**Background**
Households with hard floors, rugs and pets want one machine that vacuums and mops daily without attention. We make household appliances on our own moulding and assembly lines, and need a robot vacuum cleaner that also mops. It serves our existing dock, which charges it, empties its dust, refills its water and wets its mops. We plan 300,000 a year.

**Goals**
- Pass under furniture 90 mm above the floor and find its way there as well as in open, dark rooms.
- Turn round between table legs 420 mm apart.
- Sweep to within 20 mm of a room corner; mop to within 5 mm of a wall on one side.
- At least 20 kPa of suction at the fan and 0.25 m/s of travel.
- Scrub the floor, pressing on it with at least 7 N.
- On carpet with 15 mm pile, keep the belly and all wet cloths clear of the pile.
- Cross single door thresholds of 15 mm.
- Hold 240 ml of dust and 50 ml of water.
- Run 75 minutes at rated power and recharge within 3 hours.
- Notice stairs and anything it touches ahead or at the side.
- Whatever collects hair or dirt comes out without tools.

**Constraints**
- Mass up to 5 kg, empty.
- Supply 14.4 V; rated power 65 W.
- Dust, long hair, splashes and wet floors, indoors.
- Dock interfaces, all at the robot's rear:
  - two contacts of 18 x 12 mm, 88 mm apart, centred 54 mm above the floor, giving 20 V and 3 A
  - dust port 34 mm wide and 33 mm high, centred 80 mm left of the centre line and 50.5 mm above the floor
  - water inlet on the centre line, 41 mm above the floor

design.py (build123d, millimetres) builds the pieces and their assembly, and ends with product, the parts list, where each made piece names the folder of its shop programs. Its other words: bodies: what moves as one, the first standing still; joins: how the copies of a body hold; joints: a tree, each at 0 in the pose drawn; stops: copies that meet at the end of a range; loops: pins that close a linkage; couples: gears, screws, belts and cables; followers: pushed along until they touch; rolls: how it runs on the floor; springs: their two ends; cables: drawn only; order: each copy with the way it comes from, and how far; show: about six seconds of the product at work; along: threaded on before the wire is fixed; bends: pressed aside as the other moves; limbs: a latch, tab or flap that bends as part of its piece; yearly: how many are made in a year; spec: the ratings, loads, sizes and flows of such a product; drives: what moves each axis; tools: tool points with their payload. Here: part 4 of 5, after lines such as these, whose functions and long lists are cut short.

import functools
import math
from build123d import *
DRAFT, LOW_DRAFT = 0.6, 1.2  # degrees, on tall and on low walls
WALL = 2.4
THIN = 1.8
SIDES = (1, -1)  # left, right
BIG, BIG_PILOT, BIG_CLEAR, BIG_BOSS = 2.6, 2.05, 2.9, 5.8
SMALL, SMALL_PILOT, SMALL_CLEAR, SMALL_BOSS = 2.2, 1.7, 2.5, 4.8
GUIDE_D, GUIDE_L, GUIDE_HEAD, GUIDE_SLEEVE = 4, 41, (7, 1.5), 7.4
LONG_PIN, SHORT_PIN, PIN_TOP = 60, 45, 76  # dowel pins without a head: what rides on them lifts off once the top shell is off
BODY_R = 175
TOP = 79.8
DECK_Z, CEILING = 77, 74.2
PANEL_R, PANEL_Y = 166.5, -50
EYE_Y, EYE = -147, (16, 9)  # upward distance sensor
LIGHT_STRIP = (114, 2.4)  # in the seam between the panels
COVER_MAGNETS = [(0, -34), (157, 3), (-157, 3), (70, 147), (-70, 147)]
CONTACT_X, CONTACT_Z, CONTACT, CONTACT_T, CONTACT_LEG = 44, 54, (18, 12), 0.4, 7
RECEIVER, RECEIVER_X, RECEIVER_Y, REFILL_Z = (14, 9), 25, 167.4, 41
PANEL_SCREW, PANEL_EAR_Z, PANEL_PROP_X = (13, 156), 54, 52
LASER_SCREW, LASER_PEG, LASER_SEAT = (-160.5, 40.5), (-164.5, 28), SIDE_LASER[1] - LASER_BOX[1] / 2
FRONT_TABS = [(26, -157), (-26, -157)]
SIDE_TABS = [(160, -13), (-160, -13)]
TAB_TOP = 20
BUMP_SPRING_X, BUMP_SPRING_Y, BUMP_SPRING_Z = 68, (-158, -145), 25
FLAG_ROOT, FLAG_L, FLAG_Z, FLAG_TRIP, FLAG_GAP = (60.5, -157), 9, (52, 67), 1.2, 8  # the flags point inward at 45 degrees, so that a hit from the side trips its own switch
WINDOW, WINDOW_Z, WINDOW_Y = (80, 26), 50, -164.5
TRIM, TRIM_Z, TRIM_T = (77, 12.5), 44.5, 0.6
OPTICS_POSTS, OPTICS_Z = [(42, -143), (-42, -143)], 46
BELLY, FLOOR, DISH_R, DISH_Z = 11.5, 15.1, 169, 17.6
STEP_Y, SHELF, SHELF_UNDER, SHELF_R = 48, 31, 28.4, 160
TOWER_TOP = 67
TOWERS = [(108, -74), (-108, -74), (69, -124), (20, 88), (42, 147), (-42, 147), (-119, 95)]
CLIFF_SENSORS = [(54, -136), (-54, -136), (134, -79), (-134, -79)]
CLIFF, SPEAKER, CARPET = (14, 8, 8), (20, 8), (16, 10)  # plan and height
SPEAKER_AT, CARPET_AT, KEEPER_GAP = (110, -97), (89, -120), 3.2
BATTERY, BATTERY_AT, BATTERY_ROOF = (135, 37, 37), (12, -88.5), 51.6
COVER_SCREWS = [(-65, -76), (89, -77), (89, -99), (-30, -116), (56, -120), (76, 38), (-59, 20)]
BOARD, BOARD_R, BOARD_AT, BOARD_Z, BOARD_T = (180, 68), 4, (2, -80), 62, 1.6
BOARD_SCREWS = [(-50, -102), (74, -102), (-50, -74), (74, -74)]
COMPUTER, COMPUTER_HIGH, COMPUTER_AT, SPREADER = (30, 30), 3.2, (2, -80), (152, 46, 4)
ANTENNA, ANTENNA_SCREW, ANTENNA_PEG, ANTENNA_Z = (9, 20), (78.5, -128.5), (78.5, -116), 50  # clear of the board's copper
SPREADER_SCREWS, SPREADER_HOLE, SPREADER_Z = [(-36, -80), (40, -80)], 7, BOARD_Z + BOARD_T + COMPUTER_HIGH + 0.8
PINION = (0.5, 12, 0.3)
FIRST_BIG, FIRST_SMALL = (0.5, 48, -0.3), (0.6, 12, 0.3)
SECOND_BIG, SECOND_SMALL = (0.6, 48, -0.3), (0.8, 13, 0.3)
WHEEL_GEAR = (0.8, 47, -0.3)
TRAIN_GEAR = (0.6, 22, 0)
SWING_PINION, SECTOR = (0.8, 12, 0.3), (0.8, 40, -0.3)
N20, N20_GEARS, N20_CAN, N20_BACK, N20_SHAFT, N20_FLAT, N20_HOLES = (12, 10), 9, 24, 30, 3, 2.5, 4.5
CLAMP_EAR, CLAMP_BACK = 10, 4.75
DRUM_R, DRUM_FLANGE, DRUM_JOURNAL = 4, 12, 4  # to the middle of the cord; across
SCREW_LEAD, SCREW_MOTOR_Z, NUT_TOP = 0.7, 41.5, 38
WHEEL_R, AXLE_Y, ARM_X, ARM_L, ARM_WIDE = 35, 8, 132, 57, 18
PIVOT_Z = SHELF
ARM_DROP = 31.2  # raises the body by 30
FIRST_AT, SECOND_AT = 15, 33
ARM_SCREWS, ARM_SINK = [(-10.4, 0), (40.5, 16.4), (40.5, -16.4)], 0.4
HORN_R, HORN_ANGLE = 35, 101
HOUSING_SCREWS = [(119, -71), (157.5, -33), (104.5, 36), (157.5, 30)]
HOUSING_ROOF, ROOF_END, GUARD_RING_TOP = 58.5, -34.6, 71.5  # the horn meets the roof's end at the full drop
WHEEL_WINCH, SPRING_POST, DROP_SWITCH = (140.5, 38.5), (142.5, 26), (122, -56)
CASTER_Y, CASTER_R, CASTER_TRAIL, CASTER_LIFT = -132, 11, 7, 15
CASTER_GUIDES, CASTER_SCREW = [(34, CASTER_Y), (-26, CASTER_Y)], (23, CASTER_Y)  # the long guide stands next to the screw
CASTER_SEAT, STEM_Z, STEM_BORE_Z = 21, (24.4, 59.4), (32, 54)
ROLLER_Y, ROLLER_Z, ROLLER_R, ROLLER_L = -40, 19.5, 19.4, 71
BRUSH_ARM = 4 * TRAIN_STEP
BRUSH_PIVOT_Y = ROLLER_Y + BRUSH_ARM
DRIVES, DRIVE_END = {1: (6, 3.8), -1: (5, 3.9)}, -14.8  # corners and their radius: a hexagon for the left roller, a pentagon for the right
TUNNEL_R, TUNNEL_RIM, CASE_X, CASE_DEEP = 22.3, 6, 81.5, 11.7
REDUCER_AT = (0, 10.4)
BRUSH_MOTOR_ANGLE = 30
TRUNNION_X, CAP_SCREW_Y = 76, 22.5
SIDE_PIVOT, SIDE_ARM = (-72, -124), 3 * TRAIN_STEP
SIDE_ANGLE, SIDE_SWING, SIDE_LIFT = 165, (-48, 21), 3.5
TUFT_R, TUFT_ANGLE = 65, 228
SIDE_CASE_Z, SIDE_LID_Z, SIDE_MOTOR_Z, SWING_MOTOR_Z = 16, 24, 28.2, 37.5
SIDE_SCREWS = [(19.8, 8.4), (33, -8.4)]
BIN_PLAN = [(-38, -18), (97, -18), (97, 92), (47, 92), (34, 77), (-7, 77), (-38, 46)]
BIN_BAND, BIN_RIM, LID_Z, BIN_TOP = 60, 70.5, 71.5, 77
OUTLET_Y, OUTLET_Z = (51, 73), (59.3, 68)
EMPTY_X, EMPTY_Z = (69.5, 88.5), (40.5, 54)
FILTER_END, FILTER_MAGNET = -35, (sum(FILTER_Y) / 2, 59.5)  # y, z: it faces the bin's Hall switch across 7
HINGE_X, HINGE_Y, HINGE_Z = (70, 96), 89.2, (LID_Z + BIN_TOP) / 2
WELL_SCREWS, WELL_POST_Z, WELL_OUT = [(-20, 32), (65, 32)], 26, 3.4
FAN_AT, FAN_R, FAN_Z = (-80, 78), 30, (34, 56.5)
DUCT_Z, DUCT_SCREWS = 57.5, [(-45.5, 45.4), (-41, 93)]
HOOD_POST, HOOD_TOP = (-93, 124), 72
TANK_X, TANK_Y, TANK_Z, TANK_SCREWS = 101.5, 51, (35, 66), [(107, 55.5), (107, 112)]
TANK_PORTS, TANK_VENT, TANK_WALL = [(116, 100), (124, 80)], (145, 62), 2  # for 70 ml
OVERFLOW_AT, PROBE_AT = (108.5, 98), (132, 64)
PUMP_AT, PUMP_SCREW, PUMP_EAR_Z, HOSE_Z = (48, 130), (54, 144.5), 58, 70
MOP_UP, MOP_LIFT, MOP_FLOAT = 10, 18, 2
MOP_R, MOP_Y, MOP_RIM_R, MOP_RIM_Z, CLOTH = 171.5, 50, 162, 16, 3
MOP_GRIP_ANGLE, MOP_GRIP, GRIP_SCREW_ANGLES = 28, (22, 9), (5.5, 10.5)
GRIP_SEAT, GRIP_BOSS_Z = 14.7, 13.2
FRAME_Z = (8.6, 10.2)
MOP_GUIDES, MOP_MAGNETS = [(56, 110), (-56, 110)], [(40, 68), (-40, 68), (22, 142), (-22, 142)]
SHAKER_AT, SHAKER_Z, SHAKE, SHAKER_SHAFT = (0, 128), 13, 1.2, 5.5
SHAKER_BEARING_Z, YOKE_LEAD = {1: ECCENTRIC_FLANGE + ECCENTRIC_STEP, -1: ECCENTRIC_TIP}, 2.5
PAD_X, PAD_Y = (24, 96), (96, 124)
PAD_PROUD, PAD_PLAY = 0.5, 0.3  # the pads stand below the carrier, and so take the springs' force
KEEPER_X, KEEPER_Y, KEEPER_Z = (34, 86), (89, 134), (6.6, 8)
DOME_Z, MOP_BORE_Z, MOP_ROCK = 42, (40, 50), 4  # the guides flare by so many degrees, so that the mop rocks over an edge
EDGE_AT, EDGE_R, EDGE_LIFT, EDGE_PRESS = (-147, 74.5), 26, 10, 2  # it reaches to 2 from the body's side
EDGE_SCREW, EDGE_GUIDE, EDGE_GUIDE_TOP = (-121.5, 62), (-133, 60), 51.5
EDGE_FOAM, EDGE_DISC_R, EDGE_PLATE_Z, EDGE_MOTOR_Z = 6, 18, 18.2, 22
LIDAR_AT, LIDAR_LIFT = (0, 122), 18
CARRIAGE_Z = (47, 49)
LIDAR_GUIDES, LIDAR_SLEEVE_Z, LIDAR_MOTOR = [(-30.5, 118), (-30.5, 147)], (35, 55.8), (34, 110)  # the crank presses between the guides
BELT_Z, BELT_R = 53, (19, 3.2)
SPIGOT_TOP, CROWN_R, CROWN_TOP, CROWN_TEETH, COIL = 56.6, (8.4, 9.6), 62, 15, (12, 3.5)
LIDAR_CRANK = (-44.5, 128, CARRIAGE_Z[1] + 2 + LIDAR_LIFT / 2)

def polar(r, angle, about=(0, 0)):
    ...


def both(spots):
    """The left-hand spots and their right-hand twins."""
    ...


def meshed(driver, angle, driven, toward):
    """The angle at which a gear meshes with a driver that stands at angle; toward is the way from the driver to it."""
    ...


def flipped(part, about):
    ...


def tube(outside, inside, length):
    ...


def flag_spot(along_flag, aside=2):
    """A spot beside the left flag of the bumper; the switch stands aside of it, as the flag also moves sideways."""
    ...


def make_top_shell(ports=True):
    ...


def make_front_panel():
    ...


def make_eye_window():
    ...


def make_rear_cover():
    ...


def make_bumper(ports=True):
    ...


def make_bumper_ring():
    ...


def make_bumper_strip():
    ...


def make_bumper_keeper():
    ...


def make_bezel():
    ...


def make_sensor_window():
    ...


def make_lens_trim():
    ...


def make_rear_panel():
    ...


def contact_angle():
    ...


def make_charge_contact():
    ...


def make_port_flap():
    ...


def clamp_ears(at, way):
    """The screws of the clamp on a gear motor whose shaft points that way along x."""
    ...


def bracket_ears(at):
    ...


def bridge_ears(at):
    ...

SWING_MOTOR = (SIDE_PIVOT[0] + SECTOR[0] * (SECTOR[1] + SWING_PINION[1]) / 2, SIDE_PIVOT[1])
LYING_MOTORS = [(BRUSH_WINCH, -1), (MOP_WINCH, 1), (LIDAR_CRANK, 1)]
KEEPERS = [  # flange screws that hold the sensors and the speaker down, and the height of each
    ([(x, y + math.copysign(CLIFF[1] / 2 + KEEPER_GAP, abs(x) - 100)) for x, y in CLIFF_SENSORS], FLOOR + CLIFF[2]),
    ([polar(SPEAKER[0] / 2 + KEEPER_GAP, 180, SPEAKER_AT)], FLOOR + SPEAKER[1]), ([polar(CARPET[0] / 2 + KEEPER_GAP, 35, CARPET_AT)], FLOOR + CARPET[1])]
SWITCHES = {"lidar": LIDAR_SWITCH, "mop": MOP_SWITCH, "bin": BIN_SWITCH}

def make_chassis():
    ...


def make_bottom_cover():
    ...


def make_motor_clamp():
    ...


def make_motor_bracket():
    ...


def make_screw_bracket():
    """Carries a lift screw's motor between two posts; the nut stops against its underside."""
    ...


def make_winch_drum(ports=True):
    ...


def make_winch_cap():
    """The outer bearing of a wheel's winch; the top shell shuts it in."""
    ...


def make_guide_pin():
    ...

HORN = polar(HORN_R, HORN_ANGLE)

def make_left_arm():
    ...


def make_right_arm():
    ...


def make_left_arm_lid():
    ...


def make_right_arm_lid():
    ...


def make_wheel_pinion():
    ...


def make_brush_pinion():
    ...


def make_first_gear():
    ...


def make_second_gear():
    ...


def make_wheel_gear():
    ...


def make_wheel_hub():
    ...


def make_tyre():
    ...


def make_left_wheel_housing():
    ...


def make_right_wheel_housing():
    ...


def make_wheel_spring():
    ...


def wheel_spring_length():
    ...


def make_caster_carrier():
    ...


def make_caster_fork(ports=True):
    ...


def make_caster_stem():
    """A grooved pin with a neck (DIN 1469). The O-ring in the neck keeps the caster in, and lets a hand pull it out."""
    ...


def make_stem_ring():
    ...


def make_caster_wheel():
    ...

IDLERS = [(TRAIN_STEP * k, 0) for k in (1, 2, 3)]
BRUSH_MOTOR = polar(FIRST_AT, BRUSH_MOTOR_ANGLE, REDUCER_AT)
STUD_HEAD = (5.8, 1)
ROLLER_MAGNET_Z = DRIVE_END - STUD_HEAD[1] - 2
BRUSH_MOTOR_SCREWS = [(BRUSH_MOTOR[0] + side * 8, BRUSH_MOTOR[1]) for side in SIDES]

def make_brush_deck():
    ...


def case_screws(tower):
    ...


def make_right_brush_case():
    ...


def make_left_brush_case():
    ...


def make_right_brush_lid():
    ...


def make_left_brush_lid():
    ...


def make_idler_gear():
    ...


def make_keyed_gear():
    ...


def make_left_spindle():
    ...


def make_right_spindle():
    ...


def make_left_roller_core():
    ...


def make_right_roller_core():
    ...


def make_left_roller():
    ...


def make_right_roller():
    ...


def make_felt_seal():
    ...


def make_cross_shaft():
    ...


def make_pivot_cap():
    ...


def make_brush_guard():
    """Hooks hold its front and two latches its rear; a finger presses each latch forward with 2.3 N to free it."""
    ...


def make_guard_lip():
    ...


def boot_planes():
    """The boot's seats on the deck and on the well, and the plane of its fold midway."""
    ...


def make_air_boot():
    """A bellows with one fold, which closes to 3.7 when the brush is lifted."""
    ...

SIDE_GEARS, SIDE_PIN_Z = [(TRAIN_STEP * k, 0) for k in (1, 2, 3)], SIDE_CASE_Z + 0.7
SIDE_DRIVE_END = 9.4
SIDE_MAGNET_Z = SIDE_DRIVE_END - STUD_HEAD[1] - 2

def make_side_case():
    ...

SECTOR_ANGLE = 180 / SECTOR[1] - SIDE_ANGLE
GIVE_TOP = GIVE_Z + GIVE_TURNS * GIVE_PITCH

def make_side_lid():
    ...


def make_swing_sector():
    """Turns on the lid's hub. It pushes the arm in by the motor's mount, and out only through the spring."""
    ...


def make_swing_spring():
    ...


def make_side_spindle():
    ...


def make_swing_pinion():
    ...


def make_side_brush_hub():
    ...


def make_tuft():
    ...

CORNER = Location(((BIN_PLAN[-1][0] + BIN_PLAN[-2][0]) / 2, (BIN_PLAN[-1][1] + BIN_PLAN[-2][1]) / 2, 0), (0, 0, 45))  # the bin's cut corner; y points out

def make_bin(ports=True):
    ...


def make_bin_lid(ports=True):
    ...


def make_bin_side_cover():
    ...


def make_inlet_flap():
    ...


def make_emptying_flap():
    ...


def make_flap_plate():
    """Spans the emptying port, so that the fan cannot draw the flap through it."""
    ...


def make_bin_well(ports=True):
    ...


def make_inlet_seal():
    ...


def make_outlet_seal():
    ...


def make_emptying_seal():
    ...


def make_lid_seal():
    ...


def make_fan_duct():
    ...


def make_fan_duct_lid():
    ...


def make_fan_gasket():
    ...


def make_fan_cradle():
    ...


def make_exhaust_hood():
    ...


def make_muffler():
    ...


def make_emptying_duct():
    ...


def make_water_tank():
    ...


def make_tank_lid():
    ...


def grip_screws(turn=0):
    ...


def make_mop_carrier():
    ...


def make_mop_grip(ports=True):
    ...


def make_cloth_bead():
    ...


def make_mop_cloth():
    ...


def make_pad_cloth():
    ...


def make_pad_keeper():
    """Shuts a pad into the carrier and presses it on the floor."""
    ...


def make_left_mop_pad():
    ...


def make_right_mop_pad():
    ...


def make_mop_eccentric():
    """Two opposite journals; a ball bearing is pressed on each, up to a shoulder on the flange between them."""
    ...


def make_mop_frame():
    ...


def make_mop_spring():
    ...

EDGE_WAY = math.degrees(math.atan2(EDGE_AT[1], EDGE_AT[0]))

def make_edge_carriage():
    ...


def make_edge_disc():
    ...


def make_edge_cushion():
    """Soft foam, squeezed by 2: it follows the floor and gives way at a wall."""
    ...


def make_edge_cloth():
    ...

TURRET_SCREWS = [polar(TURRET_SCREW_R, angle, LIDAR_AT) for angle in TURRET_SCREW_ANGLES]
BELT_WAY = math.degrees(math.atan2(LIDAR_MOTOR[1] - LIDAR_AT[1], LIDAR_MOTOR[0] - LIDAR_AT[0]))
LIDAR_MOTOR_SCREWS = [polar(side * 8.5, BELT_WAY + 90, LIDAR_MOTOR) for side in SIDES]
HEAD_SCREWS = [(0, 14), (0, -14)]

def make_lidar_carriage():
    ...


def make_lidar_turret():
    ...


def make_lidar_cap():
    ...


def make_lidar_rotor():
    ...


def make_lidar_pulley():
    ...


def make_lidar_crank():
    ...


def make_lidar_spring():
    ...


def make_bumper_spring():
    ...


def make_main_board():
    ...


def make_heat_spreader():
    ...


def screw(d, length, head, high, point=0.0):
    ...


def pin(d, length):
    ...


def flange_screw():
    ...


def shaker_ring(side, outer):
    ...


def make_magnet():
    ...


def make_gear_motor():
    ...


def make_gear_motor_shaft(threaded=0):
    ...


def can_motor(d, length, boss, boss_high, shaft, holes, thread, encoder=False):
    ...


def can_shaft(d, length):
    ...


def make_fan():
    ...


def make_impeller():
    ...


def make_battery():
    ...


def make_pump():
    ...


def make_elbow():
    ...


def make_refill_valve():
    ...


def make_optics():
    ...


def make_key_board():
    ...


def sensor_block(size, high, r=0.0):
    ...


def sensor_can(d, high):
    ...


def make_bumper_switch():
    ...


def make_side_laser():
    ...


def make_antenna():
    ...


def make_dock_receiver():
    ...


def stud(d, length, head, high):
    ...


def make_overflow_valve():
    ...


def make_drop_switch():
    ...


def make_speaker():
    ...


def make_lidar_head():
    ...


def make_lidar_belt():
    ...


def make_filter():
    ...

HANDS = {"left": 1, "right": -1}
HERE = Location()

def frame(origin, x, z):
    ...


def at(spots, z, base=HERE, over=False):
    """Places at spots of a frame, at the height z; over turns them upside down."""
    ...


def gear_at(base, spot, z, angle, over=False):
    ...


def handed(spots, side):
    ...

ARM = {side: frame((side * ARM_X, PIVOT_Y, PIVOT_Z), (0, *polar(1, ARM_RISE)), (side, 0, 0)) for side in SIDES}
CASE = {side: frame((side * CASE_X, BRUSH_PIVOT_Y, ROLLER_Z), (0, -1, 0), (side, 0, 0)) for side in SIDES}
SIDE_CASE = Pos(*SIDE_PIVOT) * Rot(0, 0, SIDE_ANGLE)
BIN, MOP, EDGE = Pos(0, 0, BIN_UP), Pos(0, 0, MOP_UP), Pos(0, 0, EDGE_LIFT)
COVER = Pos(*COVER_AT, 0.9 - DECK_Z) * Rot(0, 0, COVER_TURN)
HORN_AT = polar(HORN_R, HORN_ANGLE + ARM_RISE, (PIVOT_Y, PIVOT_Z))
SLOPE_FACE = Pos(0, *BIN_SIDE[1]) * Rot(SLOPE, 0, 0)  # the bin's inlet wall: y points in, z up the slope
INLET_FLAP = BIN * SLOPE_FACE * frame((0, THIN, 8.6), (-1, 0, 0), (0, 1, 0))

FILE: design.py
EMPTYING_FLAP = BIN * Pos(0, BIN_PLAN[2][1] - 0.8, BIN_BAND) * Rot(-DRAFT, 0, 0) * frame((sum(EMPTY_X) / 2, 0, sum(EMPTY_Z) / 2 + 0.5 - BIN_BAND), (-1, 0, 0), (0, 1, 0))
SIDE_BRUSH_AT = polar(SIDE_ARM, SIDE_ANGLE, SIDE_PIVOT)


def train(angle, *stages):
    """The angles of meshing gears, from the first one's on; a stage is (driver, driven, the way from one to the other)."""
    angles = [angle]
    for driver, driven, toward in stages:
        angles.append(meshed(driver, angles[-1], driven, toward))
    return angles


WHEEL_TRAIN = train(0, (PINION, FIRST_BIG, 0), (FIRST_SMALL, SECOND_BIG, 0), (SECOND_SMALL, WHEEL_GEAR, 0))
BRUSH_TRAIN = {side: train(-90 * side, *[(TRAIN_GEAR, TRAIN_GEAR, 0)] * 4) for side in SIDES}
REDUCER_TRAIN = train(90, (TRAIN_GEAR, FIRST_SMALL, 90), (FIRST_BIG, PINION, BRUSH_MOTOR_ANGLE))
SIDE_TRAIN = train(TUFT_ANGLE - SIDE_ANGLE, *[(TRAIN_GEAR, TRAIN_GEAR, 180)] * 2)[::-1]
SWING_PHASE = meshed(SECTOR, SECTOR_ANGLE + SIDE_ANGLE, SWING_PINION, 0)

WHEEL = {side: gear_at(ARM[side], (ARM_L, 0), 0, WHEEL_TRAIN[3]) for side in SIDES}
SPINDLE = {side: gear_at(CASE[side], (BRUSH_ARM, 0), 0, BRUSH_TRAIN[side][4]) for side in SIDES}
SIDE_HUB = Pos(*SIDE_BRUSH_AT) * Rot(0, 0, TUFT_ANGLE)

DOWN = (0, 0, -1)
SLOW_MOTORS = {f"{hand} winch": frame((side * WHEEL_WINCH[0], WHEEL_WINCH[1], HOUSING_ROOF), (1, 0, 0), (0, 0, 1)) for hand, side in HANDS.items()}
SLOW_MOTORS |= {name: frame(spot, (0, 1, 0), (way, 0, 0)) for name, (spot, way) in zip(("brush winch", "mop winch", "lidar crank"), LYING_MOTORS)}
SLOW_MOTORS["swing"] = frame((*SWING_MOTOR, SWING_MOTOR_Z), (0, 1, 0), DOWN)
SLOW_SHAFTS = SLOW_MOTORS | {"lidar crank": frame(LIDAR_CRANK, DOWN, (1, 0, 0)), "swing": gear_at(HERE, SWING_MOTOR, SWING_MOTOR_Z, SWING_PHASE, True)}
FAST_MOTORS = {"side brush": gear_at(SIDE_CASE, SIDE_GEARS[0], SIDE_MOTOR_Z, 90, True), "edge mop": gear_at(EDGE, EDGE_AT, EDGE_MOTOR_Z, EDGE_WAY + 90, True)}
FAST_SHAFTS = FAST_MOTORS | {"side brush": gear_at(SIDE_CASE, SIDE_GEARS[0], SIDE_MOTOR_Z, SIDE_TRAIN[0], True)}
SCREW_MOTORS = {name: frame((*spot, SCREW_MOTOR_Z), (0, 1, 0), DOWN) for name, spot in (("caster screw", CASTER_SCREW), ("edge screw", EDGE_SCREW))}
SHAKER_MOTOR, FLAT_MOTOR = MOP * frame((*SHAKER_AT, SHAKER_Z), (0, 1, 0), DOWN), gear_at(HERE, LIDAR_MOTOR, CARRIAGE_Z[0], BELT_WAY + 90)
JOURNAL = {side: MOP * Pos(SHAKER_AT[0] + side * SHAKE, SHAKER_AT[1], SHAKER_BEARING_Z[side]) for side in SIDES}
WINCHES = ("left winch", "right winch", "brush winch", "mop winch")
SWITCH_PLACES = {name: Pos(*spot) * Rot(0, 0, 180 * (name != "bin")) for name, spot in SWITCHES.items()}
SWITCH_PLACES["mop"] *= Pos(0, 0, 1.6) * Rot(180, 0, 0)
BUMP_SWITCHES = [gear_at(HERE, spot, CEILING - 4, side * 45) for side, spot in zip(SIDES, both([flag_spot(FLAG_L + FLAG_TRIP)]))]
STEM_RING_Z = STEM_BORE_Z[1] + 0.6


def per_side(name, places):
    """Sets of copies named for the left and the right."""
    return {f"{hand} {name}": places(side) for hand, side in HANDS.items()}


def sided(spots, side):
    return [(side * x, y) for x, y in spots]


# Small parts, in sets that are fitted together
SETS = {
    "Long tapping screw": {
        **per_side("hub", lambda side: at([(0, 0)], -13, WHEEL[side], True)),
        "housings": at(both(HOUSING_SCREWS), PIVOT_Z + 2),
        "well": at(WELL_SCREWS, WELL_POST_Z + THIN),
        "air": at(DUCT_SCREWS, DUCT_Z + THIN) + at([HOOD_POST], HOOD_TOP),
        "tank": at(TANK_SCREWS, TANK_Z[0] + 1.6),
        "strip": at(FRONT_TABS + SIDE_TABS, TAB_TOP + 0.3 + THIN),
        "bridges": at(bridge_ears(CASTER_SCREW) + bridge_ears(EDGE_SCREW), SCREW_MOTOR_Z),
        "optics": at(OPTICS_POSTS, OPTICS_Z + 2),
        "board": at(BOARD_SCREWS, BOARD_Z + BOARD_T),
        "shell": at(TOWERS, TOWER_TOP - 2, over=True),
        "battery": at(COVER_SCREWS, 12.4, over=True),
        "pump": at([PUMP_SCREW], PUMP_EAR_Z + 2)},
    "Short tapping screw": {
        **per_side("arm lid", lambda side: at(handed(ARM_SCREWS, side), ARM_WIDE - ARM_SINK, ARM[side])),
        **per_side("drop switch", lambda side: at(sided([DROP_SWITCH], side), 63.6)),
        **per_side("brush lid", lambda side: at(handed(case_screws(side < 0), -side), CASE_DEEP + 1.7, CASE[side])),
        "pivot caps": at(both([(TRUNNION_X, CAP_SCREW_Y)]), ROLLER_Z + THIN),
        "clamps": [place for spot, way in LYING_MOTORS for place in at(clamp_ears(spot, way), spot[2] + THIN)],
        "bracket": at(bracket_ears(SWING_MOTOR), SWING_MOTOR_Z),
        "switches": [Pos(x, y, z + 1.6) for x, y, z in SWITCHES.values()] + at([LASER_SCREW], LASER_SEAT + 1.6) + at([ANTENNA_SCREW], ANTENNA_Z + 1),
        "side lid": at(SIDE_SCREWS, SIDE_LID_Z + 1.6, SIDE_CASE),
        "mop grip": at(grip_screws(MOP_GRIP_ANGLE), GRIP_SEAT, MOP),
        "lidar head": at(HEAD_SCREWS, 65.2, Pos(*LIDAR_AT)),
        "turret": at(TURRET_SCREWS, CARRIAGE_Z[0], over=True),
        "bumper switches": [place for base in BUMP_SWITCHES for place in at([(0, 9)], -1.6, base, True)]},
    "Flange screw": {"rear panel": at(both([PANEL_SCREW]), PANEL_EAR_Z + 2), "keepers": [place for spots, z in KEEPERS for place in at(spots, z)]},
    "Gear motor screw": {name: at(both([(N20_HOLES, 0)]), THIN, place) for name, place in (SLOW_MOTORS | FAST_MOTORS | SCREW_MOTORS).items() if name not in ("brush winch", "mop winch", "lidar crank")},
    "Motor screw": {
        **per_side("wheel motor", lambda side: at([(0, 8.5), (0, -8.5)], 2, ARM[side])),
        "shaker": at(both([(8.5, 0)]), 1.6, SHAKER_MOTOR),
        "lidar motor": at(LIDAR_MOTOR_SCREWS, CARRIAGE_Z[1])},
    "Brush motor screw": {"brush motor": at(BRUSH_MOTOR_SCREWS, THIN, CASE[-1])},
    "Thin arm pin": per_side("arm pins", lambda side: at([(FIRST_AT, 0)], 1, ARM[side])),
    "Thick arm pin": per_side("arm pins", lambda side: at(handed([(SECOND_AT, 0), HORN], side), 1, ARM[side])),
    "Idler pin": per_side("case pins", lambda side: at(IDLERS + [REDUCER_AT] * (side < 0), 0.9, CASE[side])),
    "Guide pin": {"mop guides": at(MOP_GUIDES, MOP_BORE_Z[1] + MOP_FLOAT, MOP), "edge guide": at([EDGE_GUIDE], EDGE_GUIDE_TOP + EDGE_PRESS, EDGE)},
    "Long guide": {"caster": at(CASTER_GUIDES[:1], PIN_TOP - LONG_PIN), "side pivot": at([SIDE_PIVOT], PIN_TOP - LONG_PIN)},
    "Short guide": {"caster": at(CASTER_GUIDES[1:], PIN_TOP - LONG_PIN), "lidar": at(LIDAR_GUIDES, PIN_TOP - SHORT_PIN)},
    "Magnet": {
        "shell magnets": at(COVER_MAGNETS, CEILING - 1.6),
        "cover magnets": at(COVER_MAGNETS, DECK_Z - 0.9, COVER),
        "frame magnets": at(MOP_MAGNETS, 6.4, MOP),
        "carrier magnets": at(MOP_MAGNETS, 4.4, MOP),
        **per_side("roller", lambda side: at([(0, 0)], ROLLER_MAGNET_Z, SPINDLE[side])),
        "edge mop": at([EDGE_AT], EDGE_MOTOR_Z - 12, EDGE),
        "side brush": at([(0, 0)], SIDE_MAGNET_Z, SIDE_HUB),
        "filter": [BIN * frame((FILTER_END, *FILTER_MAGNET), (0, 1, 0), (1, 0, 0))]},
    "Idler gear": {
        **{f"{hand} idler {k}": [gear_at(CASE[side], spot, 3.3, BRUSH_TRAIN[side][k])] for hand, side in HANDS.items() for k, spot in enumerate(IDLERS, 1)},
        "side idler": [gear_at(SIDE_CASE, SIDE_GEARS[1], 18.2, SIDE_TRAIN[1])]},
    "Bearing outer ring": {f"{hand} {end} bearing": at([(BRUSH_ARM, 0)], z, CASE[side]) for hand, side in HANDS.items() for end, z in (("case", -1.9), ("lid", 8.2))},
    "Slow gear motor": {name: [place] for name, place in SLOW_MOTORS.items()},
    "Slow gear motor shaft": {name: [place] for name, place in SLOW_SHAFTS.items()},
}
SETS["Bearing inner ring"] = SETS["Bearing outer ring"]


def fitted(piece, shape):
    return [place * shape for places in SETS[piece].values() for place in places]


def of(piece, *sets):
    """The names of a piece's copies in these sets."""
    return [f"{piece}-{k}" for k, name in enumerate((name for name, places in SETS[piece].items() for _ in places), 1) if name in sets]


def copies(places, shape):
    return [place * shape for place in places]


def on_rim(angle, r, z):
    """A place on the rear of the body, facing outward."""
    return Rot(0, 0, angle) * frame((0, r, z), (-1, 0, 0), (0, 1, 0))


if __name__ == "__main__":
    gear_motor, d_shaft, first_gear, keyed_gear = make_gear_motor(), make_gear_motor_shaft(), make_first_gear(), make_keyed_gear()
    flat_motor = can_motor(24.4, 12.3, 6, 1.2, 2, 8.5, 2)
    assembly = Compound(children=[
        HERE * make_chassis(),  # Chassis
        HERE * make_top_shell(),  # Top shell
        HERE * make_front_panel(),  # Front panel
        Pos(0, EYE_Y, DECK_Z) * make_eye_window(),  # Eye window
        Pos(0, PANEL_Y - LIGHT_STRIP[1] / 2 + 0.15, DECK_Z) * sensor_block((LIGHT_STRIP[0] - 0.4, LIGHT_STRIP[1] - 0.1), TOP - DECK_Z - 0.1),  # Light strip
        COVER * make_rear_cover(),  # Rear cover
        HERE * make_rear_panel(),  # Rear panel
        HERE * make_port_flap(),  # Port flap
        HERE * make_bottom_cover(),  # Bottom cover
        *copies([on_rim(-side * contact_angle(), BODY_R - 1.2, CONTACT_Z) for side in SIDES], make_charge_contact()),  # Charge contact
        HERE * make_bumper(),  # Bumper
        HERE * make_bumper_ring(),  # Bumper ring
        HERE * make_bumper_strip(),  # Bumper strip
        *copies([gear_at(HERE, spot, TAB_TOP + 0.3, 90 - 90 * side) for side, spot in zip(SIDES, SIDE_TABS)], make_bumper_keeper()),  # Bumper keeper
        *copies([frame((side * BUMP_SPRING_X, BUMP_SPRING_Y[0], BUMP_SPRING_Z), (1, 0, 0), (0, 1, 0)) for side in SIDES], make_bumper_spring()),  # Bumper spring
        HERE * make_bezel(),  # Bezel
        frame((0, WINDOW_Y, WINDOW_Z), (1, 0, 0), (0, -1, 0)) * make_sensor_window(),  # Sensor window
        frame((0, WINDOW_Y - 1.5, TRIM_Z), (1, 0, 0), (0, -1, 0)) * make_lens_trim(),  # Lens trim

        ARM[1] * make_left_arm(),  # Left arm
        ARM[-1] * make_right_arm(),  # Right arm
        ARM[1] * make_left_arm_lid(),  # Left arm lid
        ARM[-1] * make_right_arm_lid(),  # Right arm lid
        *copies([ARM[side] * Rot(0, 0, 90) for side in SIDES], can_motor(24.4, 30.8, 6.4, 1.7, 2, 8.5, 2, encoder=True)),  # Wheel motor
        *copies(ARM.values(), can_shaft(2, 8)),  # Wheel motor shaft
        *copies([gear_at(ARM[side], (0, 0), 2.6, WHEEL_TRAIN[0]) for side in SIDES], make_wheel_pinion()),  # Wheel pinion
        *copies([gear_at(ARM[side], (FIRST_AT, 0), 3, WHEEL_TRAIN[1]) for side in SIDES], first_gear),  # First gear
        *copies([gear_at(ARM[side], (SECOND_AT, 0), 6.6, WHEEL_TRAIN[2]) for side in SIDES], make_second_gear()),  # Second gear
        *copies(WHEEL.values(), make_wheel_gear()),  # Wheel gear
        *copies([ARM[side] * Pos(ARM_L, 0, 1.2) for side in SIDES], tube(12, 8, 8)),  # Axle bush
        *copies(WHEEL.values(), make_wheel_hub()),  # Wheel hub
        *copies(WHEEL.values(), make_tyre()),  # Tyre
        HERE * make_left_wheel_housing(),  # Left wheel housing
        HERE * make_right_wheel_housing(),  # Right wheel housing
        *copies([frame((side * SPRING_POST[0], HORN_AT[0] + 1.5, HORN_AT[1]), (1, 0, 0), (0, 1, 0)) for side in SIDES], make_wheel_spring()),  # Wheel spring
        *copies([Pos(side * DROP_SWITCH[0], DROP_SWITCH[1], 62) * Rot(0, 0, 90 - 90 * side) for side in SIDES], make_drop_switch()),  # Drop switch
        *copies([SLOW_SHAFTS[name] for name in WINCHES], make_winch_drum()),  # Winch drum
        *copies(at(both([WHEEL_WINCH]), 0), make_winch_cap()),  # Winch cap

        HERE * make_caster_carrier(),  # Caster carrier
        Pos(0, CASTER_Y) * make_caster_fork(),  # Caster fork
        Pos(0, CASTER_Y) * make_caster_stem(),  # Caster stem
        Pos(0, CASTER_Y, STEM_RING_Z) * make_stem_ring(),  # Stem ring
        frame((0, CASTER_Y + CASTER_TRAIL, CASTER_R), (0, 1, 0), (1, 0, 0)) * make_caster_wheel(),  # Caster wheel
        frame((-10, CASTER_Y + CASTER_TRAIL, CASTER_R), (0, 1, 0), (1, 0, 0)) * pin(3, 20),  # Caster axle
        *copies(at([CASTER_SCREW, EDGE_SCREW], NUT_TOP), flipped(tube(5, 4, 5), Plane.XY)),  # Lift nut
        *copies(SCREW_MOTORS.values(), gear_motor),  # Lift motor
        *copies(SCREW_MOTORS.values(), make_gear_motor_shaft(25)),  # Lift screw
        *copies(at([CASTER_SCREW, EDGE_SCREW], SCREW_MOTOR_Z), make_screw_bracket()),  # Screw bracket
        Pos(*SWING_MOTOR, SWING_MOTOR_Z) * make_motor_bracket(),  # Motor bracket
        *copies([Pos(spot[0] - way * CLAMP_BACK, *spot[1:]) for spot, way in LYING_MOTORS], make_motor_clamp()),  # Motor clamp

        HERE * make_brush_deck(),  # Brush deck
        CASE[1] * make_left_brush_case(),  # Left brush case
        CASE[-1] * make_right_brush_case(),  # Right brush case
        CASE[1] * make_left_brush_lid(),  # Left brush lid
        CASE[-1] * make_right_brush_lid(),  # Right brush lid
        Pos(0, BRUSH_PIVOT_Y, ROLLER_Z) * make_cross_shaft(),  # Cross shaft
        *copies([CASE[side] * Pos(0, 0, -2.9) for side in SIDES], tube(6, 3, 6)),  # Cross shaft bush
        *copies([gear_at(CASE[side], (0, 0), 3.3, BRUSH_TRAIN[side][0]) for side in SIDES], keyed_gear),  # Keyed gear
        gear_at(CASE[-1], REDUCER_AT, 11.4, REDUCER_TRAIN[1], True) * first_gear,  # First gear
        gear_at(CASE[-1], BRUSH_MOTOR, 8, REDUCER_TRAIN[2]) * make_brush_pinion(),  # Brush pinion
        CASE[-1] * Pos(*BRUSH_MOTOR, -0.6) * can_motor(27.7, 37.8, 10, 2, 2.3, 8, 2.5),  # Brush motor
        CASE[-1] * Pos(*BRUSH_MOTOR, -0.6) * can_shaft(2.3, 12),  # Brush motor shaft
        SPINDLE[1] * make_left_spindle(),  # Left spindle
        SPINDLE[-1] * make_right_spindle(),  # Right spindle
        *copies([at([(0, 0)], DRIVE_END, place, True)[0] for place in SPINDLE.values()] + at([(0, 0)], SIDE_DRIVE_END, SIDE_HUB, True), stud(2.5, 8, *STUD_HEAD)),  # Roller stud
        SPINDLE[1] * make_left_roller_core(),  # Left roller core
        SPINDLE[-1] * make_right_roller_core(),  # Right roller core
        SPINDLE[1] * make_left_roller(),  # Left roller
        SPINDLE[-1] * make_right_roller(),  # Right roller
        *copies([CASE[side] * Pos(BRUSH_ARM, 0, -4.5) for side in SIDES], make_felt_seal()),  # Felt seal
        *copies(at(both([(TRUNNION_X, BRUSH_PIVOT_Y)]), ROLLER_Z), make_pivot_cap()),  # Pivot cap
        HERE * make_brush_guard(),  # Brush guard
        Pos(0, ROLLER_Y + 19.5, 0.6) * make_guard_lip(),  # Guard lip
        boot_planes()[1].location * make_air_boot(),  # Air boot

        SIDE_CASE * make_side_case(),  # Side brush case
        SIDE_CASE * make_side_lid(),  # Side brush lid
        SIDE_CASE * make_swing_sector(),  # Swing sector
        SIDE_CASE * make_swing_spring(),  # Swing spring
        SIDE_CASE * Pos(0, 0, GIVE_TOP + 0.7) * tube(11.8, 7.92, 0.3),  # Push-on ring
        SIDE_CASE * Pos(*SIDE_GEARS[1], SIDE_PIN_Z) * pin(2, 10),  # Side brush pin
        gear_at(SIDE_CASE, SIDE_GEARS[0], 18.2, SIDE_TRAIN[0]) * keyed_gear,  # Keyed gear
        SIDE_HUB * make_side_spindle(),  # Side brush spindle
        SIDE_HUB * make_side_brush_hub(),  # Side brush hub
        *copies([SIDE_HUB, SIDE_HUB * Rot(0, 0, 180)], make_tuft()),  # Tuft
        SLOW_SHAFTS["swing"] * make_swing_pinion(),  # Swing pinion
        *copies(FAST_MOTORS.values(), gear_motor),  # Fast gear motor
        *copies(FAST_SHAFTS.values(), d_shaft),  # Fast gear motor shaft

        BIN * make_bin(),  # Bin
        BIN * make_bin_lid(),  # Bin lid
        BIN * frame((HINGE_X[0], HINGE_Y, HINGE_Z), (0, 1, 0), (1, 0, 0)) * pin(2.5, HINGE_X[1] - HINGE_X[0]),  # Hinge pin
        BIN * Pos(BIN_PLAN[1][0] - 0.8, 0, BIN_BAND) * Rot(0, DRAFT, 0) * frame((0, 0, -BIN_BAND), (0, 1, 0), (1, 0, 0)) * make_bin_side_cover(),  # Bin side cover
        BIN * Pos(0, 0, BIN_RIM) * make_lid_seal(),  # Lid seal
        INLET_FLAP * make_inlet_flap(),  # Inlet flap
        EMPTYING_FLAP * make_emptying_flap(),  # Emptying flap
        EMPTYING_FLAP * Pos(0, 0, 1) * make_flap_plate(),  # Flap plate
        EMPTYING_FLAP * make_emptying_seal(),  # Emptying seal
        BIN * make_filter(),  # Filter
        HERE * make_bin_well(),  # Bin well
        SLOPE_FACE * frame((0, -1, 8.9), (-1, 0, 0), (0, 1, 0)) * make_inlet_seal(),  # Inlet seal
        CORNER * Pos(0, 1, CEILING) * Rot(-DRAFT, 0, 0) * frame((0, 0, sum(OUTLET_Z) / 2 - CEILING), (1, 0, 0), (0, -1, 0)) * make_outlet_seal(),  # Outlet seal
        HERE * make_emptying_duct(),  # Emptying duct
        HERE * make_fan_duct(),  # Fan duct
        HERE * make_fan_duct_lid(),  # Fan duct lid
        Pos(*FAN_AT, FAN_Z[1]) * make_fan_gasket(),  # Fan gasket
        Pos(*FAN_AT) * make_fan_cradle(),  # Fan cradle
        Pos(*FAN_AT) * make_fan(),  # Fan
        Pos(*FAN_AT) * make_impeller(),  # Impeller
        HERE * make_exhaust_hood(),  # Exhaust hood
        Pos(0, 0, HOOD_TOP - THIN - 6) * make_muffler(),  # Muffler
        HERE * make_water_tank(),  # Water tank
        HERE * make_tank_lid(),  # Tank lid
        *copies([gear_at(HERE, spot, TANK_Z[1] + 1.6, 135) for spot in TANK_PORTS], make_elbow()),  # Hose elbow
        Pos(*TANK_VENT, TANK_Z[1] + 1.6) * sensor_can(7, 0.3),  # Vent membrane
        Pos(*OVERFLOW_AT, SHELF - 2) * make_overflow_valve(),  # Overflow valve
        Pos(*PROBE_AT, TANK_Z[1] + 1.6) * stud(4, 29.5, 6.5, 2),  # Level probe
        Pos(*PUMP_AT, SHELF) * make_pump(),  # Pump
        on_rim(0, BODY_R - WALL - 0.25, REFILL_Z) * make_refill_valve(),  # Refill valve

        MOP * make_mop_frame(),  # Mop frame
        MOP * make_mop_carrier(),  # Mop carrier
        MOP * Rot(0, 0, MOP_GRIP_ANGLE) * make_mop_grip(),  # Mop grip
        MOP * make_mop_cloth(),  # Mop cloth
        MOP * make_cloth_bead(),  # Cloth bead
        MOP * make_left_mop_pad(),  # Left mop pad
        MOP * make_right_mop_pad(),  # Right mop pad
        *copies(at(both([(sum(PAD_X) / 2, sum(PAD_Y) / 2)]), -PAD_PROUD, MOP), make_pad_cloth()),  # Pad cloth
        *copies(at(both([(x, 0) for x in KEEPER_X]), 0, MOP), make_pad_keeper()),  # Pad keeper
        MOP * Pos(*SHAKER_AT) * make_mop_eccentric(),  # Mop eccentric
        JOURNAL[1] * shaker_ring(1, False),  # Left shaker bearing inner ring
        JOURNAL[1] * shaker_ring(1, True),  # Left shaker bearing outer ring
        JOURNAL[-1] * shaker_ring(-1, False),  # Right shaker bearing inner ring
        JOURNAL[-1] * shaker_ring(-1, True),  # Right shaker bearing outer ring
        *copies(at(MOP_GUIDES, FRAME_Z[1], MOP), make_mop_spring()),  # Mop spring
        SHAKER_MOTOR * flat_motor,  # Shaker motor
        SHAKER_MOTOR * can_shaft(2, SHAKER_SHAFT),  # Shaker motor shaft
        EDGE * make_edge_carriage(),  # Edge mop carriage
        gear_at(EDGE, EDGE_AT, 0, EDGE_WAY + 90) * make_edge_disc(),  # Edge mop disc
        EDGE * Pos(*EDGE_AT, CLOTH) * make_edge_cushion(),  # Edge mop cushion
        EDGE * Pos(*EDGE_AT) * make_edge_cloth(),  # Edge mop cloth

        HERE * make_lidar_carriage(),  # Lidar carriage
        HERE * make_lidar_turret(),  # Lidar turret
        HERE * make_lidar_cap(),  # Lidar cap
        Pos(*LIDAR_AT) * make_lidar_rotor(),  # Lidar rotor
        Pos(*LIDAR_AT) * make_lidar_head(),  # Lidar head
        Pos(*LIDAR_AT, SPIGOT_TOP) * sensor_can(*COIL),  # Lidar coil
        Pos(*LIDAR_AT, 50) * tube(23.8, 20, 7),  # Lidar bearing inner ring
        Pos(*LIDAR_AT, 50) * tube(32, 24.2, 7),  # Lidar bearing outer ring
        FLAT_MOTOR * flat_motor,  # Flat motor
        FLAT_MOTOR * can_shaft(2, 8),  # Flat motor shaft
        Pos(*LIDAR_MOTOR) * make_lidar_pulley(),  # Lidar pulley
        gear_at(HERE, LIDAR_AT, BELT_Z, BELT_WAY) * make_lidar_belt(),  # Lidar belt
        SLOW_SHAFTS["lidar crank"] * make_lidar_crank(),  # Lidar crank
        *copies(at(LIDAR_GUIDES, SHELF), make_lidar_spring()),  # Lidar spring

        Pos(*BATTERY_AT, BELLY) * make_battery(),  # Battery
        Pos(*BOARD_AT, BOARD_Z) * make_main_board(),  # Main board
        Pos(*COMPUTER_AT, BOARD_Z + BOARD_T) * sensor_block(COMPUTER, COMPUTER_HIGH),  # Computer module
        Pos(*COMPUTER_AT, BOARD_Z + BOARD_T + COMPUTER_HIGH) * sensor_block((25, 25), 1),  # Thermal pad
        Pos(*COMPUTER_AT, SPREADER_Z) * make_heat_spreader(),  # Heat spreader
        Pos(0, 0, CEILING) * make_key_board(),  # Key board
        HERE * make_optics(),  # Front optics
        HERE * make_side_laser(),  # Side laser
        HERE * make_antenna(),  # Antenna
        *copies([frame((side * RECEIVER_X, RECEIVER_Y, REFILL_Z), (-1, 0, 0), (0, 1, 0)) for side in SIDES], make_dock_receiver()),  # Dock receiver
        *copies(at(CLIFF_SENSORS, FLOOR), sensor_block(CLIFF, CLIFF[2])),  # Cliff sensor
        Pos(*CARPET_AT, FLOOR) * sensor_can(*CARPET),  # Carpet sensor
        Pos(*SPEAKER_AT, FLOOR) * make_speaker(),  # Speaker
        *copies(BUMP_SWITCHES, make_bumper_switch()),  # Bumper switch
        *copies([SWITCH_PLACES["lidar"], SWITCH_PLACES["mop"]], make_drop_switch()),  # Home switch
        SWITCH_PLACES["bin"] * make_drop_switch(),  # Bin switch

        *fitted("Slow gear motor", gear_motor),  # Slow gear motor
        *fitted("Slow gear motor shaft", d_shaft),  # Slow gear motor shaft
        *fitted("Idler gear", make_idler_gear()),  # Idler gear
        *fitted("Bearing inner ring", tube(10.6, 8, 5)),  # Bearing inner ring
        *fitted("Bearing outer ring", tube(16, 11, 5)),  # Bearing outer ring
        *fitted("Guide pin", make_guide_pin()),  # Guide pin

        *fitted("Long guide", pin(GUIDE_D, LONG_PIN)),  # Long guide
        *fitted("Short guide", pin(GUIDE_D, SHORT_PIN)),  # Short guide
        *fitted("Thin arm pin", pin(2, 16)),  # Thin arm pin
        *fitted("Thick arm pin", pin(3, 16)),  # Thick arm pin
        *fitted("Idler pin", pin(2, 12)),  # Idler pin
        *fitted("Magnet", make_magnet()),  # Magnet
        *fitted("Long tapping screw", screw(BIG, 8, 4.9, 2.16, 2.08)),  # Long tapping screw
        *copies(at(SPREADER_SCREWS, SPREADER_Z + SPREADER[2]), screw(BIG, 12, 4.9, 2.16, 2.08)),  # Spreader screw
        *fitted("Short tapping screw", screw(SMALL, 6.5, 4.2, 1.83, 1.76)),  # Short tapping screw
        *fitted("Flange screw", flange_screw()),  # Flange screw
        *fitted("Gear motor screw", screw(1.6, 3, 3.2, 1.3)),  # Gear motor screw
        *fitted("Motor screw", screw(2, 4, 4, 1.6)),  # Motor screw
        *fitted("Brush motor screw", screw(2.5, 5, 5, 2.1)),  # Brush motor screw
    ])

# ---------------------------------------------------------------- product

def made(material, finish, *names, **more):
    return {name: {"folder": name.lower().replace(" ", "_"), "material": material, "finish": finish, **more} for name in names}


def bought(name, material, finish, grams, **more):
    return {"bought": name, "material": material, "finish": finish, "grams": grams, **more}


def tapped(d, pitch, x, deep):
    return [{"male": False, "d": d, "pitch": pitch, "from": [side * x, 0, 0], "to": [side * x, 0, -deep]} for side in SIDES]


def motor(piece, name, grams, holes, shaft=None, **more):
    """A motor and its shaft, which are sold as one."""
    return {piece: bought(name, "mild steel S235", "zinc steel", grams, threads=holes),
            shaft or f"{piece} shaft": {"bought": name, "material": "stainless steel 420", "finish": "stainless steel", **more}}


def module(name, grams, finish="black plastic"):
    return bought(name, "ABS", finish, grams)


N20_THREADS = tapped(1.6, 0.35, N20_HOLES, 1.5)
FAN = "brushless suction fan motor 14.4 V 55 W, 22 kPa, with scroll, impeller and driver"
LEFT_BEARING, RIGHT_BEARING = "sealed stainless ball bearing SMR117-2RS 7 x 11 x 3", "sealed stainless ball bearing SMR63-2RS 3 x 6 x 2.5"
PIECES = {
    **made("PC-ABS", "#f4f4f4 plastic", "Top shell", "Bumper", "Bumper ring"),
    **made("PP-GF30", "#3a3a3c plastic", "Chassis", "Bottom cover", "Left wheel housing", "Right wheel housing", "Wheel hub"),
    **made("PA6-GF30", "#3a3a3c plastic", "Brush deck", "Left brush case", "Right brush case", "Left brush lid", "Right brush lid", "Mop frame", "Mop carrier", "Pad keeper", "Screw bracket"),
    **made("PC-ABS", "#3a3a3c plastic", "Bumper strip", "Bumper keeper", "Rear panel", "Brush guard", "Side brush case", "Motor bracket", "Motor clamp", "Lidar carriage"),
    **made("PC", "#b4b6b8 paint", "Front panel"),
    **made("PC", "white paint", "Rear cover", "Lidar cap"),
    **made("ABS", "#2b2b2d plastic", "Bezel"),
    **made("PC", "#101012 plastic", "Eye window", "Sensor window", "Lidar turret"),
    **made("PC", "smoked clear", "Bin", "Bin lid", "Bin side cover"),
    **made("PC-ABS", "#98999b plastic", "Bin well", "Emptying duct", "Fan duct", "Fan duct lid", "Exhaust hood"),
    **made("ABS", "#d08a2c plastic", "Mop grip"),
    **made("ABS", "#8e9092 plastic", "Side brush hub", "Edge mop disc", "Left roller core"),
    **made("ABS", "#3a3a3c plastic", "Right roller core"),
    **made("PP", "#e8e8e4 plastic", "Water tank", "Tank lid"),
    **made("PA6-GF30", "black plastic", "Left arm", "Right arm", "Left arm lid", "Right arm lid", "Caster fork", "Edge mop carriage", "Wheel gear", "Left spindle", "Right spindle", "Swing sector", "Lidar rotor"),
    **made("acetal (POM)", "#f0efe6 plastic", "Wheel pinion", "Brush pinion", "Idler gear", "Swing pinion", "Winch drum", "Winch cap", "Pivot cap", "Caster carrier", "Caster wheel", "Mop eccentric", "Lidar pulley", "Lidar crank"),
    **made("PA6", "#e6dfc8 plastic", "First gear", "Side brush spindle", "Side brush lid"),
    **made("PBT-GF30", "#e6dfc8 plastic", "Left mop pad", "Right mop pad"),  # does not swell when wet
    **made("sintered bronze", "bronze", "Second gear"),
    **made("sintered steel", "steel", "Keyed gear"),
    **made("TPE", "black rubber", "Tyre"),
    **made("TPE", "#c8401e plastic", "Left roller", "Right roller"),
    **made("rubber EPDM", "black rubber", "Air boot", "Fan cradle", "Guard lip"),
    **made("rubber EPDM", "#77797c plastic", "Port flap"),
    **made("rubber EPDM", "#b8babc plastic", "Inlet flap", "Emptying flap"),
    **made("foam", "#303030 plastic", "Inlet seal", "Outlet seal", "Emptying seal", "Lid seal", "Fan gasket", "Muffler", "Edge mop cushion"),
    **made("felt", "#505050 plastic", "Felt seal"),
    **made("fabric", "#6c6e72 plastic", "Mop cloth", "Pad cloth", "Edge mop cloth"),
    **made("brass C260", "nickel", "Charge contact"),
    **made("stainless steel 304", "stainless steel", "Lens trim", "Flap plate", "Cross shaft", "Guide pin"),
    **made("aluminium 5052-H32", "aluminium", "Heat spreader"),
    **made("stainless steel 304", "stainless steel", "Bumper spring", "Wheel spring", "Mop spring", "Lidar spring", "Swing spring"),
    **made("FR4", "green", "Main board"),
    **motor("Wheel motor", "brushed DC motor 370, 12 V, 5000 rpm, with Hall encoder and knurled shaft", 58, tapped(2, 0.4, 8.5, 3)),
    **motor("Brush motor", "brushed DC motor RS-385, 14.4 V, 10000 rpm, with knurled shaft", 75, tapped(2.5, 0.45, 8, 3)),
    **motor("Flat motor", "flat brushed DC motor RF-300, 5 V, 4500 rpm, with knurled shaft", 22, tapped(2, 0.4, 8.5, 3)),
    **motor("Shaker motor", "flat brushless motor 24 x 12, 14.4 V 4 W, 6 mNm at 4000 rpm, with built-in driver and knurled shaft", 24, tapped(2, 0.4, 8.5, 3)),
    **motor("Slow gear motor", "N20 gear motor 12 V, 380:1, 80 rpm, with encoder", 11, N20_THREADS),
    **motor("Fast gear motor", "N20 gear motor 12 V, 100:1, 300 rpm, with carbon brushes and encoder", 11, N20_THREADS),
    **motor("Lift motor", "N20 gear motor 12 V, 50:1, 600 rpm, with encoder and M4 threaded shaft", 11, N20_THREADS, "Lift screw",
            threads=[{"male": True, "d": 4, "pitch": SCREW_LEAD, "from": [0, 0, 2], "to": [0, 0, 25]}]),
    "Fan": bought(FAN, "PA6-GF30", "#e0e0dc plastic", 175),
    "Impeller": bought(FAN, "PA6-GF30", "black plastic", 25),
    "Pump": module("peristaltic pump 5 V 1 W, 20 ml/min", 32, "#e0e0dc plastic"),
    "Hose elbow": bought("barbed elbow for 3 mm hose", "PP", "white plastic", 0.3),
    "Vent membrane": bought("weld-on air vent membrane 7 mm", "PP", "white plastic", 0.01),
    "Overflow valve": bought("barbed cartridge check valve 4 mm, opens at 5 kPa", "PP", "white plastic", 0.1),
    "Level probe": bought("capacitive water level probe 3.3 V, 4 x 30", "PP", "white plastic", 0.8),
    "Antenna": bought("Wi-Fi board antenna 20 x 9 with coaxial lead", "PC", "green plastic", 0.6),
    "Thermal pad": bought("self-adhesive acrylic thermal pad 25 x 25 x 1", "rubber", "#9aa4b0 plastic", 1.3),
    "Refill valve": bought("refill check valve 8 mm for 3 mm hose", "ABS", "black plastic", 1),
    "Battery": module("lithium-ion pack 14.4 V 6400 mAh, 4S2P 18650, with protection board and thermistor", 450, "#2f62b0 plastic"),
    "Computer module": module("four-core system on module 30 x 30, 5 V 3 W, with Wi-Fi and antenna socket", 8, "zinc steel"),
    "Key board": module("touch key module 3.3 V with three microphones and time-of-flight sensor", 9, "green plastic"),
    "Front optics": module("obstacle camera module 5 V 1.5 W with lamp and structured light", 32),
    "Light strip": module("LED light bar 3.3 V 0.1 W, 114 x 2.3, with flat lead", 1, "white plastic"),
    "Side laser": module("line laser distance sensor 3.3 V", 3),
    "Dock receiver": module("infrared receiver module 3.3 V", 1),
    "Cliff sensor": module("infrared reflex sensor module 3.3 V", 2),
    "Carpet sensor": module("ultrasonic sensor 16 mm, 300 kHz, 3.3 V", 4, "aluminium"),
    "Bumper switch": module("slotted optical switch 3.3 V, gap 8", 1),
    "Home switch": module("infrared reflex switch 3.3 V", 1),
    "Bin switch": module("Hall switch 3.3 V", 1),
    "Drop switch": module("infrared reflex switch 3.3 V", 1),
    "Speaker": module("micro loudspeaker 20 mm in a closed box, 8 ohm, 1 W", 5),
    "Lidar head": module("time-of-flight ranging head 5 V 1 W, with receiving coil and photo-interrupter", 20),
    "Lidar coil": module("induction coil in a ferrite pot with optical data link 5 V 1.5 W", 2, "copper"),
    "Lidar belt": bought("flat rubber belt 2 x 1, 142 long, to be stretched by 7%", "rubber NBR", "black rubber", 0.4),
    "Filter": bought("pleated E11 filter cassette 68 x 37 x 12 in an ABS frame with a soft sealing edge", "ABS", "white plastic", 12),
    "Tuft": bought("nylon bristle tuft 55 mm with ferrule", "PA6", "#8a8c8e plastic", 0.6, flexible=True),
    "Cloth bead": bought("piping cord 2.8 mm", "PP", "#8a8c8e plastic", 1.5),
    "Lift nut": {"bought": "INSERT M4x5"},
    "Axle bush": bought("sintered bronze bush 8 x 12 x 8", "sintered bronze", "bronze", 3.3),
    "Cross shaft bush": bought("sintered bronze bush 3 x 6 x 6", "sintered bronze", "bronze", 0.8),
    "Bearing inner ring": {"bought": "BEARING 688"},
    "Bearing outer ring": {"bought": "BEARING 688"},
    "Lidar bearing inner ring": {"bought": "BEARING 6804"},
    "Lidar bearing outer ring": {"bought": "BEARING 6804"},
    "Left shaker bearing inner ring": bought(LEFT_BEARING, "stainless steel 420", "stainless steel", 0.25),
    "Left shaker bearing outer ring": bought(LEFT_BEARING, "stainless steel 420", "stainless steel", 0.5),
    "Right shaker bearing inner ring": bought(RIGHT_BEARING, "stainless steel 420", "stainless steel", 0.08),
    "Right shaker bearing outer ring": bought(RIGHT_BEARING, "stainless steel 420", "stainless steel", 0.2),
    "Thin arm pin": {"bought": "ISO2338 2x16"},
    "Thick arm pin": {"bought": "ISO2338 3x16"},
    "Idler pin": {"bought": "ISO2338 2x12"},
    "Side brush pin": {"bought": "ISO2338 2x10"},
    "Long guide": {"bought": f"ISO2338 {GUIDE_D}x{LONG_PIN}"},
    "Short guide": {"bought": f"ISO2338 {GUIDE_D}x{SHORT_PIN}"},
    "Caster stem": bought("grooved pin with neck DIN 1469 4 x 35", "stainless steel 304", "stainless steel", 3.3),
    "Stem ring": {"bought": "ORING 2.5x1"},
    "Roller stud": bought("knurled flat-head stud 2.5 x 8, head 5.8", "mild steel S235", "zinc steel", 0.5),
    "Push-on ring": bought("push-on retaining ring for an 8 mm shaft", "spring steel", "zinc steel", 0.15, flexible=True),
    "Caster axle": bought("pin 3 x 20, knurled at one end", "stainless steel 304", "stainless steel", 1.1),
    "Hinge pin": bought("pin 2.5 x 26, knurled at one end", "stainless steel 304", "stainless steel", 0.9),
    "Magnet": {"bought": "MAGNET 6x2"},
    "Long tapping screw": {"bought": "TAPPING 2.6x8"},
    "Spreader screw": {"bought": "TAPPING 2.6x12"},
    "Short tapping screw": {"bought": "TAPPING 2.2x6.5"},
    "Flange screw": bought("flange-head screw for plastics 2.6 x 6.5, head 9", "bolt steel 23MnB4", "zinc steel", 0.9, threads=[{"male": True, "d": BIG, "pitch": -1.17, "from": [0, 0, 0], "to": [0, 0, -6.5]}]),
    "Gear motor screw": {"bought": "ISO7045 M1.6x3"},  # these three go in with thread locker
    "Motor screw": {"bought": "ISO7045 M2x4"},
    "Brush motor screw": {"bought": "ISO7045 M2.5x5"},
}


def one(*pieces, k=1):
    return [f"{piece}-{k}" for piece in pieces]


def every(piece, count):
    return [f"{piece}-{k + 1}" for k in range(count)]


def point(place, x=0, y=0, z=0):
    return [round(v, 2) for v in (place * Pos(x, y, z)).position]


def hinge(name, on, spot, axis, **more):
    return {"name": name, "type": "hinge", "on": on, "moves": name, "at": list(spot), "axis": list(axis), **more}


def slide(name, on, spot, axis, travel, **more):
    return {"name": name, "type": "slide", "on": on, "moves": name, "at": list(spot), "axis": list(axis), "range": list(travel), **more}


def geared(follows, drive, own, other, between):
    """A spur gear that follows the one it meshes with."""
    return {"follows": follows, "drive": drive, "ratio": -other[1] / own[1], "between": between}


def wound(follows, drive, ratio):
    """A winch that pulls its load by a cord."""
    return {"follows": follows, "drive": drive, "ratio": round(ratio, 2), "cable": True}


def drive(joint, by, rated, peak, speed):
    return {"joint": joint, "by": by, "rated": rated, "peak": peak, "speed": speed, "brake": False}


def joined(how, holder, *held):
    return [[copy, holder, how] for copy in held]


def put(what, way=(0, 0, 1), travel=90, **more):
    return {"put": [what] if isinstance(what, str) else what, "from": [round(v, 4) for v in way], "travel": travel, **more}


def group(name, first, *steps):
    return {"group": name, "steps": [{"put": [first] if isinstance(first, str) else first}, *steps]}


def slow(name):
    return of("Slow gear motor", name) + of("Slow gear motor shaft", name)


def bearing(name):
    return of("Bearing inner ring", name) + of("Bearing outer ring", name)


long_screws, short_screws, gear_screws = (functools.partial(of, piece) for piece in ("Long tapping screw", "Short tapping screw", "Gear motor screw"))
X, Y, UP = (1, 0, 0), (0, 1, 0), (0, 0, 1)
WEST, FRONT = (-1, 0, 0), (0, -1, 0)
PER_MM = 180 / (math.pi * DRUM_R)  # degrees of a winch drum for a millimetre of cord
SCREW_TURN = 360 / SCREW_LEAD  # degrees of a lift screw for a millimetre
DRUM = dict(zip(WINCHES, every("Winch drum", 4)))
GUIDES = every("Long guide", 2) + every("Short guide", 3)
bodies, joins, joints, stops, couples, drives, springs, groups = {"frame": one("Chassis")}, [], [], [], [], [], [], []

# Drive wheels and their arms: 58:1 gives 0.3 m/s. The robot's weight holds each sprung arm on its stop; the winch pulls it down with 22 N.
for k, (hand, side) in enumerate(HANDS.items(), 1):
    arm, lid, housing = one(f"{hand.title()} arm", f"{hand.title()} arm lid", f"{hand.title()} wheel housing")
    case, shaft, pinion_, first, second, gear, bush, hub, tyre, spring, switch = one("Wheel motor", "Wheel motor shaft", "Wheel pinion", "First gear", "Second gear", "Wheel gear", "Axle bush", "Wheel hub", "Tyre",
                                                                                    "Wheel spring", "Drop switch", k=k)
    pins, out, inward = of("Thin arm pin", f"{hand} arm pins") + of("Thick arm pin", f"{hand} arm pins"), (side, 0, 0), (-side, 0, 0)
    winch = f"{hand} winch"
    bodies |= {f"{hand} arm": [arm, lid, case, bush, *pins, *short_screws(f"{hand} arm lid"), *of("Motor screw", f"{hand} wheel motor")],
               f"{hand} wheel": [gear, hub, tyre, *long_screws(f"{hand} hub")], f"{hand} second gear": [second], f"{hand} first gear": [first], f"{hand} rotor": [shaft, pinion_],
               winch: [slow(winch)[1], DRUM[winch]]}
    joins += [*joined("press", arm, bush, *pins), [pinion_, shaft, "press"], [tyre, hub, "overmould"], [DRUM[winch], slow(winch)[1], "press"], [f"Winch cap-{k}", housing, "press"]]
    stops += [{"joint": f"{hand} arm", "at": ARM_DROP, "between": [arm, housing]}]
    joints += [hinge(f"{hand} arm", "frame", point(ARM[side]), WEST, range=[0, ARM_DROP], lifted=True),
               *(hinge(f"{hand} {name}", f"{hand} arm", point(ARM[side], x), X) for name, x in (("wheel", ARM_L), ("second gear", SECOND_AT), ("first gear", FIRST_AT), ("rotor", 0))),
               hinge(winch, "frame", point(SLOW_MOTORS[winch]), (0, 0, -side))]
    couples += [geared(f"{hand} second gear", f"{hand} wheel", SECOND_SMALL, WHEEL_GEAR, [second, gear]), geared(f"{hand} first gear", f"{hand} second gear", FIRST_SMALL, SECOND_BIG, [first, second]),
                geared(f"{hand} rotor", f"{hand} first gear", PINION, FIRST_BIG, [pinion_, first]), wound(winch, f"{hand} arm", HORN_R / DRUM_R)]
    drives += [drive(f"{hand} wheel", [case, shaft], 0.2, 0.9, 510), drive(f"{hand} arm", slow(winch), 1.1, 3.4, 50)]
    springs += [{"copy": spring, "from": [f"{hand} arm", [side * SPRING_POST[0], HORN_AT[0] + 1.5, HORN_AT[1]]], "to": ["frame", [side * SPRING_POST[0], HORN_AT[0] + 1.5 + wheel_spring_length(), HORN_AT[1]]]}]
    groups += [group(f"{hand} wheel", hub, put(tyre, inward, 30, in_place="poured")),  # moulded on
               group(f"{hand} drive", arm, put([bush, *pins], out, 25), put([case, shaft], inward, 45), put(of("Motor screw", f"{hand} wheel motor"), out, 25), put(pinion_, out, 25), put(first, out, 25),
                     put(second, out, 25), put(gear, out, 40), put(lid, out, 15), put(short_screws(f"{hand} arm lid"), out, 15), put(f"@{hand} wheel", inward, 40), put(long_screws(f"{hand} hub"), inward, 20)),
               group(f"{hand} housing", housing, put(slow(winch), DOWN, 45), put(gear_screws(winch), UP, 20), put(DRUM[winch], UP, 20), put(f"Winch cap-{k}", UP, 15), put(switch, UP, 15), put(short_screws(f"{hand} drop switch"), UP, 15))]

# Caster: the screw locks itself. The fork is pulled out by hand for cleaning.
bodies |= {"caster lift": one("Caster carrier", "Lift nut"), "caster swivel": one("Caster fork", "Caster axle", "Caster stem", "Stem ring"), "caster wheel": one("Caster wheel"),
           "caster screw": one("Lift screw")}
joins += [["Lift nut-1", "Caster carrier-1", "press"], *joined("press", "Caster fork-1", "Caster axle-1", "Caster stem-1"), *joined("press", "Chassis-1", *GUIDES)]
joints += [slide("caster lift", "frame", (*CASTER_GUIDES[0], 45), DOWN, (0, CASTER_LIFT), lifted=True), hinge("caster swivel", "caster lift", (0, CASTER_Y, 34), UP),
           hinge("caster wheel", "caster swivel", (0, CASTER_Y + CASTER_TRAIL, CASTER_R), X), hinge("caster screw", "frame", (*CASTER_SCREW, SCREW_MOTOR_Z), UP, range=[0, CASTER_LIFT * SCREW_TURN], lifted=True)]
couples += [{"follows": "caster lift", "drive": "caster screw", "ratio": SCREW_LEAD / 360, "between": one("Lift nut", "Lift screw")}]
